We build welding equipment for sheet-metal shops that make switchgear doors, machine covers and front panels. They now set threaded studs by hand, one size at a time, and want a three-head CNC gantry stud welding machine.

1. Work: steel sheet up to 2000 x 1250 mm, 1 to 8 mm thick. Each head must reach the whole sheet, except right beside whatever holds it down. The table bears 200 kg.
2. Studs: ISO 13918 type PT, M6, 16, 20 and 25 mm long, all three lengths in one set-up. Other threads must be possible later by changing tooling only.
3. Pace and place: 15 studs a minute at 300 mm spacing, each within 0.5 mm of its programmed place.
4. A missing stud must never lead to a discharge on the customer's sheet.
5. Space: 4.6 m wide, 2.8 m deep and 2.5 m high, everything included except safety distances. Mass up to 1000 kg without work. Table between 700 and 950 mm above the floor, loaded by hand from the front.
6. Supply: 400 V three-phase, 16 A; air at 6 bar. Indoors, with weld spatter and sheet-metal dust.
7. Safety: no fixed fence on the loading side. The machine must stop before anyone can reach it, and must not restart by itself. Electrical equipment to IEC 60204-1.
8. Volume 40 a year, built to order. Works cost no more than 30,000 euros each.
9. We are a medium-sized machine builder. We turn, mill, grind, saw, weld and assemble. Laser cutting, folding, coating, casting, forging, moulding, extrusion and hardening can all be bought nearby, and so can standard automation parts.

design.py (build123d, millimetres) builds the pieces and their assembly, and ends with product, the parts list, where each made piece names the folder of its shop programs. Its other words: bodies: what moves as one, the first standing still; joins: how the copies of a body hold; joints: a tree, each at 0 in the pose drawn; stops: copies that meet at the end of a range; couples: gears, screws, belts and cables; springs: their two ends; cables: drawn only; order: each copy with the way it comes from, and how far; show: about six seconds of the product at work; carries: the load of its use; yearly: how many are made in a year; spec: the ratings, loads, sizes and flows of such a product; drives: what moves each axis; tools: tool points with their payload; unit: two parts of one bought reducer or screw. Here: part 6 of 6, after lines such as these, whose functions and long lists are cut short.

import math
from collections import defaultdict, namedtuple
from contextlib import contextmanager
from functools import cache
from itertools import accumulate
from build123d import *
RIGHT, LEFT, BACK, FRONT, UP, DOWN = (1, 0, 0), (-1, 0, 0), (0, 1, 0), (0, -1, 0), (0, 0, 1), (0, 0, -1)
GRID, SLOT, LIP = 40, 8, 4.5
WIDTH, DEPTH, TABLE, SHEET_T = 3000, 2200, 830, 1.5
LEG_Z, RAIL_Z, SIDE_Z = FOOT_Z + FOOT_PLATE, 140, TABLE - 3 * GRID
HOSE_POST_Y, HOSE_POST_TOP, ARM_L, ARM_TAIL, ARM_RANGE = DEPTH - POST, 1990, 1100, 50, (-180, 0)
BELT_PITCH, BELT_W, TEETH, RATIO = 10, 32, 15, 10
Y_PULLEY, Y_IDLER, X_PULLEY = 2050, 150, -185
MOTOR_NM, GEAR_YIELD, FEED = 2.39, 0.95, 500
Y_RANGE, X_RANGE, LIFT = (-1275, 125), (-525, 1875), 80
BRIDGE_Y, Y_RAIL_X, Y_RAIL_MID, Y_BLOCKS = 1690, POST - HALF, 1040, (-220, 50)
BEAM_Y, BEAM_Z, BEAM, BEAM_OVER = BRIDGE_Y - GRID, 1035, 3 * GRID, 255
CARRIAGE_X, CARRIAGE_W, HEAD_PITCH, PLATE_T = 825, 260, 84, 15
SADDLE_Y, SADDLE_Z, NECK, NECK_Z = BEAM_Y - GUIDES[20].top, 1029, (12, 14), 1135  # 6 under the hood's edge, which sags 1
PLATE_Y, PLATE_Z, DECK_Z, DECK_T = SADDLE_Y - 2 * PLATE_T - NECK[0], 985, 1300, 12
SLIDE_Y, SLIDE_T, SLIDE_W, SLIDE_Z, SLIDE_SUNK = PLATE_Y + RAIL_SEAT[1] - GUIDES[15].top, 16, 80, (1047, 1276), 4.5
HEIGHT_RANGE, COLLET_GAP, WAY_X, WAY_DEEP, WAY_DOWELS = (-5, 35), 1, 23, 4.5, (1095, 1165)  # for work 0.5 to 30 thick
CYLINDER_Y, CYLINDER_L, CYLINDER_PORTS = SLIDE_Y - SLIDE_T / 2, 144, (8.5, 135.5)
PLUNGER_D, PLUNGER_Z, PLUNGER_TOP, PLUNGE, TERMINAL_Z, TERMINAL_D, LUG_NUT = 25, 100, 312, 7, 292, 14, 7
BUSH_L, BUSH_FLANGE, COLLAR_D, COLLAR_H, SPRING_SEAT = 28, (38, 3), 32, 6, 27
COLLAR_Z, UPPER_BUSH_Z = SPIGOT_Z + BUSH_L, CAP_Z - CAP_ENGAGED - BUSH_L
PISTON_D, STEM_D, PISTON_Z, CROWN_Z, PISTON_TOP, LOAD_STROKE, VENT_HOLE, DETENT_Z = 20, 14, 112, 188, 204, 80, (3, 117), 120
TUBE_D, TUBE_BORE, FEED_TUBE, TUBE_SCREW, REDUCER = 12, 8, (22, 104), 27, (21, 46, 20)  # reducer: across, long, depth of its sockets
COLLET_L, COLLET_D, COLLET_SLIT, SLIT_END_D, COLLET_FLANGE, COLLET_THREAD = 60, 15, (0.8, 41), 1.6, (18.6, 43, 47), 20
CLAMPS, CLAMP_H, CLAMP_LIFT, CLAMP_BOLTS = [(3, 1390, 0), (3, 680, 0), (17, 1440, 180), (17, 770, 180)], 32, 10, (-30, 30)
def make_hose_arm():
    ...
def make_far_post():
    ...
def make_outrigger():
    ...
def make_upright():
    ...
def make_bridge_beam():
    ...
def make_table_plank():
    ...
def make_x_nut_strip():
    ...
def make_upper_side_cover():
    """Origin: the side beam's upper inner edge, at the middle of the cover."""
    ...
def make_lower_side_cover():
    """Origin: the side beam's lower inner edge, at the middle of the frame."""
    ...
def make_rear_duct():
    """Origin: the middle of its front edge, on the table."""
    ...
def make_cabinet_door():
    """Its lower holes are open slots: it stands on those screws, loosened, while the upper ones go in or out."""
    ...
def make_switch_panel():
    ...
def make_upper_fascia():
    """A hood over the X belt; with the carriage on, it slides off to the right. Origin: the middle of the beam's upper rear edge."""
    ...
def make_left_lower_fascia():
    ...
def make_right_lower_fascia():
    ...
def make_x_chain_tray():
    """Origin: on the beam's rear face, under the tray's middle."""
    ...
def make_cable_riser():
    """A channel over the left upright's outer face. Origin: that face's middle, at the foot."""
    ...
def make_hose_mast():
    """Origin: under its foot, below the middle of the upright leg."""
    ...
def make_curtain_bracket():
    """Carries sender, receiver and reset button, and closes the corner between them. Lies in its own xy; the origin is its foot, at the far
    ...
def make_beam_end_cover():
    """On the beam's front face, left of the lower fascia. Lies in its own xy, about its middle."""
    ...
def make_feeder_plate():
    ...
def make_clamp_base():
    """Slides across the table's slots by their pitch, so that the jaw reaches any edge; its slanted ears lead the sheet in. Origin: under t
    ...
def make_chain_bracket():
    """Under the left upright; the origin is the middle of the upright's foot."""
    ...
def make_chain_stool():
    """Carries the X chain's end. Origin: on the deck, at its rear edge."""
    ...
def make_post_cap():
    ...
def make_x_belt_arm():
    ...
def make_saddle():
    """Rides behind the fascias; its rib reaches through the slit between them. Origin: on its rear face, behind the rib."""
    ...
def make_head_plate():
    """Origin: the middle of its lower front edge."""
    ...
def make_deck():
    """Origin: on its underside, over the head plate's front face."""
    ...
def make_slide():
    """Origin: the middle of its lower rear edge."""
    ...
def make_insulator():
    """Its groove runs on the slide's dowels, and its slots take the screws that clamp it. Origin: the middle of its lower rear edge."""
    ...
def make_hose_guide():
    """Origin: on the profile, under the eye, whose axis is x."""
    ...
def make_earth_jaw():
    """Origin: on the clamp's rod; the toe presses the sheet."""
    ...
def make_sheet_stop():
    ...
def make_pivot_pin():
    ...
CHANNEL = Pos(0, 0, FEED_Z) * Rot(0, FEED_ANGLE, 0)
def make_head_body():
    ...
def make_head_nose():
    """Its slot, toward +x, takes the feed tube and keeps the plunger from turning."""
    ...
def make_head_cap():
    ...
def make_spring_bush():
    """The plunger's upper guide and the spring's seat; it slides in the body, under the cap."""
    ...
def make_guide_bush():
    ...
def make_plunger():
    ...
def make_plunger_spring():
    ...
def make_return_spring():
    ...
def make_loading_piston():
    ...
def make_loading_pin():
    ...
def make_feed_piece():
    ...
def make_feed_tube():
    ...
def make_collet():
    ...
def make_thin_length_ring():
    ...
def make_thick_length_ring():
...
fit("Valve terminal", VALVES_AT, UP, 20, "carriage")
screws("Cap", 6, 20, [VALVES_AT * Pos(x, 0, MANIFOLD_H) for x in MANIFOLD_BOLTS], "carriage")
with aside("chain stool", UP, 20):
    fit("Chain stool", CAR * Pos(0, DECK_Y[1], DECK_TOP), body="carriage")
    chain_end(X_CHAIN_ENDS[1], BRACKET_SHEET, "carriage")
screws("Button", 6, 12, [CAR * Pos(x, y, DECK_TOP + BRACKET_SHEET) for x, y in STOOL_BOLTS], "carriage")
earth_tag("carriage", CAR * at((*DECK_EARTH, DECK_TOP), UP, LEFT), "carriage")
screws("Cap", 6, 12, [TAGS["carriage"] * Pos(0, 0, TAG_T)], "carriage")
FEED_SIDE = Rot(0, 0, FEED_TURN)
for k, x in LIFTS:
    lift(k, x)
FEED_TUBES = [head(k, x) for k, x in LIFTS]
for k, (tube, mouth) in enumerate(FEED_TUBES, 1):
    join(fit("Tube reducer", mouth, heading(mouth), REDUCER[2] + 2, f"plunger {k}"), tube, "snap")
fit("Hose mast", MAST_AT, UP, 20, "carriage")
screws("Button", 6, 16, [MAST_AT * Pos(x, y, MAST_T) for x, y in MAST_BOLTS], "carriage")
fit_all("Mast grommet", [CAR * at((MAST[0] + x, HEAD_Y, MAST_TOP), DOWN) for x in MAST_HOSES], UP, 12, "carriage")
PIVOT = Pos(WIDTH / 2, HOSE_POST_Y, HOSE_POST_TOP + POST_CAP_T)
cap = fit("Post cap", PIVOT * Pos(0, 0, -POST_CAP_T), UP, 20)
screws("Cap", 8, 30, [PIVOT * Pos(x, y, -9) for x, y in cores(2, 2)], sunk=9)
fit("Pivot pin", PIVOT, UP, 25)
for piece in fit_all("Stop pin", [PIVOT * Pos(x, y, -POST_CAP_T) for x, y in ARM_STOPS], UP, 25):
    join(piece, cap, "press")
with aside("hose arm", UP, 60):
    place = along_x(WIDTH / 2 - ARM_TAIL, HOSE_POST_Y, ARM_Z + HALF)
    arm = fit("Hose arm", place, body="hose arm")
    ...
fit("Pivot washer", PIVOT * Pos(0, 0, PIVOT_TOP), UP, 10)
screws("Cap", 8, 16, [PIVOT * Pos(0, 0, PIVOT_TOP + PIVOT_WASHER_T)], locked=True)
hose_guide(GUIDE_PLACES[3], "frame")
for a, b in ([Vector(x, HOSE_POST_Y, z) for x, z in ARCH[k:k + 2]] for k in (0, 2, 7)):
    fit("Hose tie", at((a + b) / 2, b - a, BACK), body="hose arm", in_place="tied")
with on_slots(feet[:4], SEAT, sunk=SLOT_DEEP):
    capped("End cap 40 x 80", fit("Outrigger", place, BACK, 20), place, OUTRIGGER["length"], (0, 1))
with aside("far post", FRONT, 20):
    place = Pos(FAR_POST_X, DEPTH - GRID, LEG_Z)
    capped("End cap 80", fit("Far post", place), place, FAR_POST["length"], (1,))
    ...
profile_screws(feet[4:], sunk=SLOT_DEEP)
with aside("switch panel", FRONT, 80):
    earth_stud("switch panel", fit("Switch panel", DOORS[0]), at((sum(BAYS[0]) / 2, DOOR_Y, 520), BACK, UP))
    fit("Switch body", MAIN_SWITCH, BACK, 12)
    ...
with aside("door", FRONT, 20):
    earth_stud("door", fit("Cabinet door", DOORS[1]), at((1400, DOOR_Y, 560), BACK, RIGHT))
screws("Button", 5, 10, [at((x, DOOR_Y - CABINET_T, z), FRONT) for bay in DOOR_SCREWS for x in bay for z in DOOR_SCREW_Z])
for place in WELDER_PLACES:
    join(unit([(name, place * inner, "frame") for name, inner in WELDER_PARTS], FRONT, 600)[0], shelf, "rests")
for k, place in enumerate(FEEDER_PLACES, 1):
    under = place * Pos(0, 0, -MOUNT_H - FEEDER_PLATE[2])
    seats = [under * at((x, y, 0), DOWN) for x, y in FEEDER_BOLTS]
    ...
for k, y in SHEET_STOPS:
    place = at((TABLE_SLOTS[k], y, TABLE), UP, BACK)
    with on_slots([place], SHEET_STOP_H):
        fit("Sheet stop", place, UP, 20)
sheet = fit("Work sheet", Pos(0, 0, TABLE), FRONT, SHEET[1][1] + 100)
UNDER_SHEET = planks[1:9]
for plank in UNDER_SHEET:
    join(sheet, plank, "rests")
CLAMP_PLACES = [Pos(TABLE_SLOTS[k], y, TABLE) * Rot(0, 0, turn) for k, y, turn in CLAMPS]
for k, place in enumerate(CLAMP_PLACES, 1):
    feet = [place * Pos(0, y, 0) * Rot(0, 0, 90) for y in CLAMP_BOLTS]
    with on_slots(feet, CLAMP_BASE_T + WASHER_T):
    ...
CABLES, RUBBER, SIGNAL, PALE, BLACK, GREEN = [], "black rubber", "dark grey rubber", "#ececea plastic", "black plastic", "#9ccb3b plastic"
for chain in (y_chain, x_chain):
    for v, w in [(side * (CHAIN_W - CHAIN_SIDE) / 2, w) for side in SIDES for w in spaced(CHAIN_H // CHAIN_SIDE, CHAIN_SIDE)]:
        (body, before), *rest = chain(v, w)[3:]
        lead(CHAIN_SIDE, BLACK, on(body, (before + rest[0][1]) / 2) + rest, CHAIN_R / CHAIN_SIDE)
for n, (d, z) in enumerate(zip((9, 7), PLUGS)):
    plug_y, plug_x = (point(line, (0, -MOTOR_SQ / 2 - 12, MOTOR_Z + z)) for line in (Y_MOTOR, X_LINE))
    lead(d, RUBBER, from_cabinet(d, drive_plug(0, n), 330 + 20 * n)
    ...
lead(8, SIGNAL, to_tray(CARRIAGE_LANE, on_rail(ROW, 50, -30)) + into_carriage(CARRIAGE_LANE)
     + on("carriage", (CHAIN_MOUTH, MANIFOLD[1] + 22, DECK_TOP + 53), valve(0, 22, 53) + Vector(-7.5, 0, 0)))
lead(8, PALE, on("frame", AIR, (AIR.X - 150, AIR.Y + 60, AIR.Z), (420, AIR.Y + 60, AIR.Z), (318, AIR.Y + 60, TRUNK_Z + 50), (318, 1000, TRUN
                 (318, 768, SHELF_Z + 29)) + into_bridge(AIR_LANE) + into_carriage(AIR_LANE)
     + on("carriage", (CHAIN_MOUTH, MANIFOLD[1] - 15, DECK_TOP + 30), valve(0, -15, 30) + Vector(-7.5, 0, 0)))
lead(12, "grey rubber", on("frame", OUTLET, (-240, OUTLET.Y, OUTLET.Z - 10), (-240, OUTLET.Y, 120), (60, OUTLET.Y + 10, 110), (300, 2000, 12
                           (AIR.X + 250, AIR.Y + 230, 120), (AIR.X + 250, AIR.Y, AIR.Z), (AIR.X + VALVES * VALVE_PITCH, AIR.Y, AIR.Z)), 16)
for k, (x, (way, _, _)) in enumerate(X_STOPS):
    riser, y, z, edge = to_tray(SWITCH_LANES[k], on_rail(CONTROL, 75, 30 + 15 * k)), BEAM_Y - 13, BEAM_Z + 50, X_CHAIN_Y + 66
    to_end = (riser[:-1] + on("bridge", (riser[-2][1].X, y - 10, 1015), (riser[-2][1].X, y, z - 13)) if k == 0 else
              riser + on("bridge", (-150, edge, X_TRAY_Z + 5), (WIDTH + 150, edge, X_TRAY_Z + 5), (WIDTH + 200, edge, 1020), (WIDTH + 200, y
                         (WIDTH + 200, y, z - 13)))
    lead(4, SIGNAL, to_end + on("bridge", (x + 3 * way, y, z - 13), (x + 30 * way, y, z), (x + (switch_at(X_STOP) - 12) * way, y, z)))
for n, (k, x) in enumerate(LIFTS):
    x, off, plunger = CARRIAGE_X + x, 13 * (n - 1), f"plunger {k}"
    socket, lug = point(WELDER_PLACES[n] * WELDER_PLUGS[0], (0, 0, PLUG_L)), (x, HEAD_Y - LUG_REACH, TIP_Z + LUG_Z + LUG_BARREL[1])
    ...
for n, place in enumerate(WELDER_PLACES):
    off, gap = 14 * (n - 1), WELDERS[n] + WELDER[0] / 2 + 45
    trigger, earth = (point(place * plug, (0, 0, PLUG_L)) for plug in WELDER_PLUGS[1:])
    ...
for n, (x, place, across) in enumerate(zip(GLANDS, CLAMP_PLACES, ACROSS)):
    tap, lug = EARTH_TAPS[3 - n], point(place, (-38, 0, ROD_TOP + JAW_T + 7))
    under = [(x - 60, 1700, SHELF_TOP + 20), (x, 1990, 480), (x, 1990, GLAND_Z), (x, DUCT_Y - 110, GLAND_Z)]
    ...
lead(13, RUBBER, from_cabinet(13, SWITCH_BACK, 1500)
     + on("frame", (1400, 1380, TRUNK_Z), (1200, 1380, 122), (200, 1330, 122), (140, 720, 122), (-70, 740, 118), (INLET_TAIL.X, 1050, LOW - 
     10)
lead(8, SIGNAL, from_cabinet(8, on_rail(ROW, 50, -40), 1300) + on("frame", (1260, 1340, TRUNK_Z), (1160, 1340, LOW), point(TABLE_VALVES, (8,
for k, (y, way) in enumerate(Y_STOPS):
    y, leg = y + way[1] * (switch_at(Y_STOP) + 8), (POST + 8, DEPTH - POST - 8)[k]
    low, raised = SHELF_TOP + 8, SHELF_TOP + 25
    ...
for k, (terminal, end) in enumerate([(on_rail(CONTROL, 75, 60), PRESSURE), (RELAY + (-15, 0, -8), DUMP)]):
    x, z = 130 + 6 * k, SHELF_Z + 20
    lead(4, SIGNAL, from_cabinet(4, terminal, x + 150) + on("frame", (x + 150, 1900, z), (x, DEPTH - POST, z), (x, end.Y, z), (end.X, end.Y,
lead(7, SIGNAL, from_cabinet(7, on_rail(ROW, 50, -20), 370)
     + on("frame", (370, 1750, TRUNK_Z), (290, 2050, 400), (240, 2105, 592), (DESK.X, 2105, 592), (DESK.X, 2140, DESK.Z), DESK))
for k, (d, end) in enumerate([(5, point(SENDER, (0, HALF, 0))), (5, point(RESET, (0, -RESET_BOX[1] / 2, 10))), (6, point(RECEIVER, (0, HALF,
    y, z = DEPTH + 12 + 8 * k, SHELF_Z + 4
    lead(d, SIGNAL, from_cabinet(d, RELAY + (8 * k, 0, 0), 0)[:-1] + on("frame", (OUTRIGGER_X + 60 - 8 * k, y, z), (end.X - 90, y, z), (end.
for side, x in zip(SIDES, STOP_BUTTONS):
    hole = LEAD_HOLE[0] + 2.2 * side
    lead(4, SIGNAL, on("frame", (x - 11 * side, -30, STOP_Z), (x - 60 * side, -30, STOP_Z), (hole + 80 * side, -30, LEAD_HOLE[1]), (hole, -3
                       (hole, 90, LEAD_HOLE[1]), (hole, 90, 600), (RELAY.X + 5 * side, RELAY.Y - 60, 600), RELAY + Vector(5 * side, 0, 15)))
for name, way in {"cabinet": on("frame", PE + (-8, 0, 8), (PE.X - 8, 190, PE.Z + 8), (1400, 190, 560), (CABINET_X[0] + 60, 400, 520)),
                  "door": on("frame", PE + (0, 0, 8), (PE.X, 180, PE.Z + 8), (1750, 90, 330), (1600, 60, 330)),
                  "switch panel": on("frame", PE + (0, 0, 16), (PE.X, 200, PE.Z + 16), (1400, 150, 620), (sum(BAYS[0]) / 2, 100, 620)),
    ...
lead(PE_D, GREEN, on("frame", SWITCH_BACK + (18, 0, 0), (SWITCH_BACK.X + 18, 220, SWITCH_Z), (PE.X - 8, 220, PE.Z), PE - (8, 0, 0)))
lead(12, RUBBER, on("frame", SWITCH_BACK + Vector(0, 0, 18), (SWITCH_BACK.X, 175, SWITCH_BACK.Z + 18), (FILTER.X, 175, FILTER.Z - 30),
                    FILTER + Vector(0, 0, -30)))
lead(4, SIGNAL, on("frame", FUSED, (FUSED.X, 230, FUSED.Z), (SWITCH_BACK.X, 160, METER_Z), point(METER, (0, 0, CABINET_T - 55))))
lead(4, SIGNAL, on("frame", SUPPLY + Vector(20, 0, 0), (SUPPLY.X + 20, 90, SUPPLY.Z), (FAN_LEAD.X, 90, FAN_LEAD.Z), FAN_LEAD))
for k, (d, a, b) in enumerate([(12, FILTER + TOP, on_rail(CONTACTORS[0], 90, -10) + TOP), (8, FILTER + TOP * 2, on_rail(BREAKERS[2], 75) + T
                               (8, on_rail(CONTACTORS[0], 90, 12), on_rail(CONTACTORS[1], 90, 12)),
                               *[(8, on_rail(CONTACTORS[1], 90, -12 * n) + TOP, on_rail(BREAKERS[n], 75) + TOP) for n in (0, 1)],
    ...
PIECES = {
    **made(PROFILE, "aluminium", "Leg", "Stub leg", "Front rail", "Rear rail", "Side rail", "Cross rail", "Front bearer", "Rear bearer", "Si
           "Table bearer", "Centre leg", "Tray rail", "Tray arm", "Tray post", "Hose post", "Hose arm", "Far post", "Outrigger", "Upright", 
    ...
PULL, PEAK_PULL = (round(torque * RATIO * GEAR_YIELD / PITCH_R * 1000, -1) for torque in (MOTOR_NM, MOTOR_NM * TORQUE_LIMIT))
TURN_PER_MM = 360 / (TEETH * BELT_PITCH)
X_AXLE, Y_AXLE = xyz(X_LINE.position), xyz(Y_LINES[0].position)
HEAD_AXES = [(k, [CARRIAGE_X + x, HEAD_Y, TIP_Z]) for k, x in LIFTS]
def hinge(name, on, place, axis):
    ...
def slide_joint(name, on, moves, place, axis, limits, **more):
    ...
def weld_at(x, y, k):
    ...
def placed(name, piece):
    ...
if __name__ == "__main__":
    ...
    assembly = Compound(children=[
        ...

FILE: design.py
        *placed("Upper side cover", make_upper_side_cover()),  # Upper side cover
        *placed("Lower side cover", make_lower_side_cover()),  # Lower side cover
        *placed("Table plank", make_table_plank()),  # Table plank
        *placed("Rear duct", make_rear_duct()),  # Rear duct
        *placed("Gland", make_gland()),  # Gland
        *placed("Upright", make_upright()),  # Upright
        *placed("Chain bracket", make_chain_bracket()),  # Chain bracket
        *placed("Cable riser", make_cable_riser()),  # Cable riser
        *placed("Bridge beam", make_bridge_beam()),  # Bridge beam
        *placed("X nut strip", make_x_nut_strip()),  # X nut strip
        *placed("X rail", make_x_rail()),  # X rail
        *placed("X block", make_x_block()),  # X block
        *placed("End cap 120", make_end_cap_120()),  # End cap 120
        *placed("Beam end cover", make_beam_end_cover()),  # Beam end cover
        *placed("X encoder", make_x_encoder()),  # X encoder
        *placed("X belt", make_x_belt()),  # X belt
        *placed("Saddle", make_saddle()),  # Saddle
        *placed("X belt arm", make_x_belt_arm()),  # X belt arm

        *placed("Upper fascia", make_upper_fascia()),  # Upper fascia
        *placed("Left lower fascia", make_left_lower_fascia()),  # Left lower fascia
        *placed("Right lower fascia", make_right_lower_fascia()),  # Right lower fascia
        *placed("X chain tray", make_x_chain_tray()),  # X chain tray
        *placed("Head plate", make_head_plate()),  # Head plate
        *placed("Deck", make_deck()),  # Deck
        *placed("Chain stool", make_chain_stool()),  # Chain stool
        *placed("Lift cylinder", make_lift_cylinder()),  # Lift cylinder
        *placed("Lift rod", make_lift_rod()),  # Lift rod
        *placed("Holding valve", make_holding_valve()),  # Holding valve
        *placed("Flow control", make_flow_control()),  # Flow control
        *placed("Reed switch", make_reed_switch()),  # Reed switch
        *placed("Nose nut", make_nose_nut()),  # Nose nut
        *placed("Rod nut", make_rod_nut()),  # Rod nut
        *placed("Z rail", make_z_rail()),  # Z rail
        *placed("Z block", make_z_block()),  # Z block
        *placed("Slide", make_slide()),  # Slide
        *placed("Head body", make_head_body()),  # Head body
        *placed("Guide bush", make_guide_bush()),  # Guide bush
        *placed("Small dowel", make_small_dowel()),  # Small dowel
        *placed("Spring bush", make_spring_bush()),  # Spring bush
        *placed("Plunger", make_plunger()),  # Plunger
        *placed("Plunger spring", make_plunger_spring()),  # Plunger spring
        *placed("Head cap", make_head_cap()),  # Head cap
        *placed("Cap set screw", make_cap_set_screw()),  # Cap set screw
        *placed("Loading piston", make_loading_piston()),  # Loading piston
        *placed("O-ring", make_o_ring()),  # O-ring
        *placed("Loading pin", make_loading_pin()),  # Loading pin
        *placed("Pin set screw", make_pin_set_screw()),  # Pin set screw
        *placed("Return spring", make_return_spring()),  # Return spring
        *placed("Feed piece", make_feed_piece()),  # Feed piece
        *placed("Collet", make_collet()),  # Collet
        *placed("Garter spring", make_garter_spring()),  # Garter spring
        *placed("Thin length ring", make_thin_length_ring()),  # Thin length ring
        *placed("Thick length ring", make_thick_length_ring()),  # Thick length ring
        *placed("Collet nut", make_collet_nut()),  # Collet nut
        *placed("Feed tube", make_feed_tube()),  # Feed tube
        *placed("Tube set screw", make_tube_set_screw()),  # Tube set screw
        *placed("Head nose", make_head_nose()),  # Head nose
        *placed("Lug nut", make_lug_nut()),  # Lug nut
        *placed("Weld lug", make_weld_lug()),  # Weld lug
        *placed("Terminal boot", make_terminal_boot()),  # Terminal boot
        *placed("Pin throttle", make_pin_throttle()),  # Pin throttle
        *placed("Stud", make_stud()),  # Stud
        *placed("Insulator", make_insulator()),  # Insulator
        *placed("Small washer", make_small_washer()),  # Small washer
        *placed("Tube reducer", make_tube_reducer()),  # Tube reducer
        *placed("Hose mast", make_hose_mast()),  # Hose mast
        *placed("Mast grommet", make_mast_grommet()),  # Mast grommet
        *placed("Post cap", make_post_cap()),  # Post cap
        *placed("Pivot pin", make_pivot_pin()),  # Pivot pin
        *placed("Stop pin", make_stop_pin()),  # Stop pin
        *placed("Hose arm", make_hose_arm()),  # Hose arm
        *placed("Pivot bush", make_pivot_bush()),  # Pivot bush
        *placed("Tail pin", make_tail_pin()),  # Tail pin
        *placed("Hose guide", make_hose_guide()),  # Hose guide
        *placed("Hose tie", make_hose_tie()),  # Hose tie
        *placed("Pivot washer", make_pivot_washer()),  # Pivot washer
        *placed("Outrigger", make_outrigger()),  # Outrigger
        *placed("Far post", make_far_post()),  # Far post
        *placed("End cap 80", make_end_cap_80()),  # End cap 80
        *placed("Curtain bracket", make_curtain_bracket()),  # Curtain bracket
        *placed("Light curtain", make_light_curtain()),  # Light curtain
        *placed("Curtain sender", make_curtain_sender()),  # Curtain sender
        *placed("Reset box", make_reset_box()),  # Reset box
        *placed("Reset button", make_reset_button()),  # Reset button
        *placed("Switch panel", make_switch_panel()),  # Switch panel
        *placed("Switch body", make_switch_body()),  # Switch body
        *placed("Switch plate", make_switch_plate()),  # Switch plate
        *placed("Switch handle", make_switch_handle()),  # Switch handle
        *placed("Meter", make_meter()),  # Meter
        *placed("Cabinet door", make_cabinet_door()),  # Cabinet door
        *placed("Welder chassis", make_welder_chassis()),  # Welder chassis
        *placed("Welder case", make_welder_case()),  # Welder case
        *placed("Welder handle", make_welder_handle()),  # Welder handle
        *placed("Welder knob", make_welder_knob()),  # Welder knob
        *placed("Welder plug", make_welder_plug()),  # Welder plug
        *placed("Welder display", make_welder_display()),  # Welder display
        *placed("Capacitor bank", make_capacitor_bank()),  # Capacitor bank
        *placed("Charging transformer", make_charging_transformer()),  # Charging transformer
        *placed("Feeder base", make_feeder_base()),  # Feeder base
        *placed("Feeder bowl", make_feeder_bowl()),  # Feeder bowl
        *placed("Mount upper plate", make_mount_upper_plate()),  # Mount upper plate
        *placed("Mount rubber", make_mount_rubber()),  # Mount rubber
        *placed("Mount lower plate", make_mount_lower_plate()),  # Mount lower plate
        *placed("Feeder plate", make_feeder_plate()),  # Feeder plate
        *placed("Sheet stop", make_sheet_stop()),  # Sheet stop
        *placed("Work sheet", make_work_sheet()),  # Work sheet
        *placed("Clamp base", make_clamp_base()),  # Clamp base
        *placed("Clamp cylinder", make_clamp_cylinder()),  # Clamp cylinder
        *placed("Clamp rod", make_clamp_rod()),  # Clamp rod
        *placed("Earth jaw", make_earth_jaw()),  # Earth jaw
        *placed("Earth lug", make_earth_lug()),  # Earth lug
        *placed("Button screw M4x10", make_button_screw(4, 10)),  # Button screw M4x10
        *placed("Button screw M5x8, thread lock", make_button_screw(5, 8)),  # Button screw M5x8, thread lock
        *placed("Button screw M5x10, thread lock", make_button_screw(5, 10)),  # Button screw M5x10, thread lock
        *placed("Button screw M5x16, thread lock", make_button_screw(5, 16)),  # Button screw M5x16, thread lock
        *placed("Button screw M6x12, thread lock", make_button_screw(6, 12)),  # Button screw M6x12, thread lock
        *placed("Button screw M6x16, thread lock", make_button_screw(6, 16)),  # Button screw M6x16, thread lock
        *placed("Button screw M6x20, thread lock", make_button_screw(6, 20)),  # Button screw M6x20, thread lock
        *placed("Cap screw M3x6", make_cap_screw(3, 6)),  # Cap screw M3x6
        *placed("Cap screw M4x12", make_cap_screw(4, 12)),  # Cap screw M4x12
        *placed("Cap screw M4x12, thread lock", make_cap_screw(4, 12)),  # Cap screw M4x12, thread lock
        *placed("Cap screw M4x16", make_cap_screw(4, 16)),  # Cap screw M4x16
        *placed("Cap screw M4x16, thread lock", make_cap_screw(4, 16)),  # Cap screw M4x16, thread lock
        *placed("Cap screw M4x25", make_cap_screw(4, 25)),  # Cap screw M4x25
        *placed("Cap screw M5x12", make_cap_screw(5, 12)),  # Cap screw M5x12
        *placed("Cap screw M5x16", make_cap_screw(5, 16)),  # Cap screw M5x16
        *placed("Cap screw M5x35", make_cap_screw(5, 35)),  # Cap screw M5x35
        *placed("Cap screw M5x80, thread lock", make_cap_screw(5, 80)),  # Cap screw M5x80, thread lock
        *placed("Cap screw M6x12", make_cap_screw(6, 12)),  # Cap screw M6x12
        *placed("Cap screw M6x12, thread lock", make_cap_screw(6, 12)),  # Cap screw M6x12, thread lock
        *placed("Cap screw M6x16", make_cap_screw(6, 16)),  # Cap screw M6x16
        *placed("Cap screw M6x20", make_cap_screw(6, 20)),  # Cap screw M6x20
        *placed("Cap screw M6x25", make_cap_screw(6, 25)),  # Cap screw M6x25
        *placed("Cap screw M6x40", make_cap_screw(6, 40)),  # Cap screw M6x40
        *placed("Cap screw M6x60", make_cap_screw(6, 60)),  # Cap screw M6x60
        *placed("Cap screw M6x70", make_cap_screw(6, 70)),  # Cap screw M6x70
        *placed("Cap screw M8x16, thread lock", make_cap_screw(8, 16)),  # Cap screw M8x16, thread lock
        *placed("Cap screw M8x25", make_cap_screw(8, 25)),  # Cap screw M8x25
        *placed("Cap screw M8x30", make_cap_screw(8, 30)),  # Cap screw M8x30
        *placed("Cap screw M8x45", make_cap_screw(8, 45)),  # Cap screw M8x45
        *placed("Cap screw M8x50", make_cap_screw(8, 50)),  # Cap screw M8x50
        *placed("Countersunk screw M5x20, thread lock", make_countersunk_screw(5, 20)),  # Countersunk screw M5x20, thread lock
    ])

product = {
    "name": "Three-head CNC gantry stud welding machine",
    "yearly": 40,
    "pieces": PIECES,
    "bodies": dict(BODIES),
    "joins": JOINS,
    "joints": [
        slide_joint("Y", "frame", "bridge", [Y_RAIL_X, BRIDGE_Y, SIDE_Z], BACK, Y_RANGE),
        slide_joint("X", "bridge", "carriage", [CARRIAGE_X, SADDLE_Y, BEAM_Z + BEAM / 2], RIGHT, X_RANGE),
        *[slide_joint(f"lift {k}", "carriage", f"slide {k}", [x, CYLINDER_Y, DECK_Z], UP, (-LIFT, 0), after={f"plunger {k}": PLUNGE})
          for k, (x, _, _) in HEAD_AXES],
        *[slide_joint(f"height {k}", f"slide {k}", f"head {k}", [x, SLIDE_Y - SLIDE_T, sum(WAY_DOWELS) / 2], UP, HEIGHT_RANGE,
                      holds_by=[f"Small washer-{4 * k}", f"Insulator-{k}"]) for k, (x, _, _) in HEAD_AXES],
        *[slide_joint(f"plunger {k}", f"head {k}", f"plunger {k}", tip, UP, (0, PLUNGE)) for k, tip in HEAD_AXES],
        *[slide_joint(f"pin {k}", f"plunger {k}", f"pin {k}", tip, UP, (0, LOAD_STROKE)) for k, tip in HEAD_AXES],
        *[slide_joint(f"clamp {k}", "frame", f"clamp {k}", xyz(place.position), UP, (0, CLAMP_LIFT)) for k, place in enumerate(CLAMP_PLACES, 1)],
        {**hinge("hose arm", "frame", xyz(PIVOT.position), UP), "range": list(ARM_RANGE)},  # it has no drive: the hoses draw it round
        hinge("Y shaft", "frame", Y_AXLE, RIGHT), hinge("Y rotor", "frame", Y_AXLE, RIGHT),
        hinge("left idler", "frame", [GRID, Y_IDLER, Y_AXLE[2]], RIGHT), hinge("right idler", "frame", [WIDTH - GRID, Y_IDLER, Y_AXLE[2]], RIGHT),
        hinge("X shaft", "bridge", X_AXLE, BACK), hinge("X rotor", "bridge", X_AXLE, BACK), hinge("X idler", "bridge", [WIDTH - X_PULLEY, *X_AXLE[1:]], BACK),
    ],
    "stops": [
        *[{"joint": f"lift {k}", "at": end, "between": [f"Lift rod-{k}", f"Lift cylinder-{k}"]} for k, _ in LIFTS for end in (-LIFT, 0)],
        *[{"joint": f"height {k}", "at": end, "between": [f"Insulator-{k}", f"Cap screw M4x25-{4 * k}"]} for k, _ in LIFTS for end in HEIGHT_RANGE],
        *[{"joint": f"plunger {k}", "at": end, "between": [f"Plunger-{k}", f"{stop}-{k}"]} for k, _ in LIFTS
          for end, stop in ((0, "Guide bush"), (PLUNGE, "Spring bush"))],
        *[{"joint": f"pin {k}", "at": end, "between": [f"Loading piston-{k}", f"{stop}-{k}"]} for k, _ in LIFTS
          for end, stop in ((0, "Feed piece"), (LOAD_STROKE, "Plunger"))],
        *[{"joint": f"clamp {k}", "at": end, "between": pair} for k in range(1, len(CLAMPS) + 1)
          for end, pair in ((0, [f"Earth jaw-{k}", "Work sheet-1"]), (CLAMP_LIFT, [f"Clamp rod-{k}", f"Clamp cylinder-{k}"]))],
        *[{"joint": "hose arm", "at": end, "between": ["Tail pin-1", f"Stop pin-{k}"]} for k, end in enumerate(ARM_RANGE, 1)],
    ],
    "couples": [
        {"follows": "Y shaft", "drive": "Y", "ratio": -TURN_PER_MM, "between": ["Drive pulley-1", "Belt clamp-1"], "belt": "Y belt-1"},
        {"follows": "Y shaft", "drive": "Y", "ratio": -TURN_PER_MM, "between": ["Drive pulley-2", "Belt clamp-2"], "belt": "Y belt-2"},
        {"follows": "X shaft", "drive": "X", "ratio": TURN_PER_MM, "between": ["Drive pulley-3", "Belt clamp-3"], "belt": "X belt-1"},
        {"follows": "left idler", "drive": "Y shaft", "between": ["Idler pulley-1", "Drive pulley-1"], "belt": "Y belt-1"},
        {"follows": "right idler", "drive": "Y shaft", "between": ["Idler pulley-2", "Drive pulley-2"], "belt": "Y belt-2"},
        {"follows": "X idler", "drive": "X shaft", "between": ["Idler pulley-3", "Drive pulley-3"], "belt": "X belt-1"},
        *[{"follows": f"{axis} rotor", "drive": f"{axis} shaft", "ratio": RATIO, "between": [f"Gearbox input-{k}", f"Gearbox output-{k}"], "unit": True}
          for k, axis in enumerate("YX", 1)],
    ],
    "drives": [
        *[{"joint": axis, "by": [f"Motor case-{k}", f"Motor rotor-{k}"], "rated": PULL, "peak": PEAK_PULL, "speed": FEED} for k, axis in enumerate("YX", 1)],
        *[{"joint": f"lift {k}", "by": [f"Lift cylinder-{k}", f"Lift rod-{k}"], "rated": 245, "peak": 295, "speed": 250} for k, _ in LIFTS],
        *[{"joint": f"pin {k}", "by": [f"Plunger-{k}", f"Loading piston-{k}"], "rated": 157, "peak": 188, "speed": 400} for k, _ in LIFTS],  # 5, 6 bar
        *[{"joint": f"clamp {k}", "by": [f"Clamp cylinder-{k}", f"Clamp rod-{k}"], "rated": 165, "peak": 200, "speed": 100} for k in range(1, len(CLAMPS) + 1)],
    ],
    "tools": [{"on": f"Collet-{k}", "at": tip, "payload_kg": 0.025} for k, tip in HEAD_AXES],
    "springs": [{"copy": f"{name}-{k}", "from": [f"{low} {k}", [x, y, z + z0]], "to": [f"{high} {k}", [x, y, z + z1]]} for k, (x, y, z) in HEAD_AXES
                for name, low, z0, high, z1 in (("Plunger spring", "plunger", COLLAR_Z + COLLAR_H, "head", UPPER_BUSH_Z),
                                                ("Return spring", "plunger", PISTON_Z, "pin", CROWN_Z))],
    "carries": [{"on": UNDER_SHEET, "newtons": 2000}],
    # Rails. Mains 400 V 3N, 16 A: inlet, main switch, filter. From the filter, two contactors in series feed C10 breaker (a) for the servo drives
    #   (230 V, 5.5 A, 9.1 A at their torque limit) and (b) for the welding units, one a phase (3.5 A each); breaker (c) stays live for the feeders
    #   (0.5 A each), the voltmeter and the supply.
    # Earth: inlet to terminal row, and a lead each to cabinet, door, switch panel, frame, bridge and carriage; motors, units and feeders by their
    #   cables. The 0 V of the supply is earthed, and every load is switched in its plus lead, so that a fault to earth starts nothing.
    # 24 V, 10 A from the supply, through fuse terminals: controller 0.5 A, stop relay, contactor coils and dump valve 0.7 A, output board with
    #   12 valves 0.5 A, light curtain 0.4 A, sensors 0.2 A, fan 0.2 A.
    # Air 6 bar: shut-off valve, regulator, dump valve, the table's valves (a 5/2 for each feeder, a 3/2 for each pair of clamps), and through both
    #   chains the carriage's (a 5/2 for each lift, a 3/2 for each loading pin, whose throttle is set to 400 mm/s).
    # Y motor and encoder: drive 1, two leads along the frame. X motor and encoder: drive 2, two leads through the Y chain. Both axes lie level,
    #   so the drives brake them and neither has a holding brake.
    # Valves: output board, by the table's valve lead and the carriage lead. Triggers: the board's potential-free contacts, in each unit's trigger
    #   lead, which brings "charged" and "stud on the work" back to the controller. It fires only on both; an empty collet stays clear of the work.
    #   The controller's three trigger outputs take their 24 V from an instant contact of the stop relay, by a lead of their own: no unit fires
    #   while the stop circuit is open.
    # Limit switches and pressure switch: controller, a lead each. The six reed switches: controller, by the carriage lead. Fan: supply.
    # Desk socket: terminal row; from there its stop button (two NC channels) to the stop relay, the rest to the controller.
    # Stop buttons (two NC channels each) and light curtain: stop relay. At once it orders both drives' quick stop (from 500 mm/s, 54 ms and 14 mm
    #   for the bridge) and tells the controller, which ends the program. After 0.2 s it takes away the drives' torque and drops the valves' 24 V
    #   and the dump valve; after a stop button, but not after the curtain, also both contactors, whose mirror contacts it watches.
    # Nothing restarts when a button is freed or the curtain clears: the relay waits for the reset button, and the controller, its outputs off, for
    #   a new start at the desk.
    # Weld current: unit, 25 mm2 lead through both chains, lug, plunger, feed piece, collet, stud, sheet, jaws, 25 mm2 leads, earth block, unit.
    "cables": CABLES,
    "order": STEPS[0],
    "show": [*weld_at(-150, -450, 1), *weld_at(325, -800, 2), *weld_at(790, -300, 3), {"move": {"X": 0, "Y": 0, "hose arm": 0}, "seconds": 1.5},
             {"move": {f"clamp {k}": CLAMP_LIFT for k in range(1, len(CLAMPS) + 1)}, "seconds": 0.3}],
    "spec": {"grams": 800_000,
             "volts": 400, "watts": 4500,
             "flows": [{"of": "air", "bar": 6, "in": xyz(Vector(tip) + point(FEED_SIDE * CHANNEL, (0, 0, FEED_TUBE[1] - 3))),
                        "out": xyz(Vector(tip) + Vector(0, 0, COLLET_SLIT[1] + 3)),
                        "open": {f"pin {k}": LOAD_STROKE}, "bore": FLANGE_D} for k, tip in HEAD_AXES]},
}
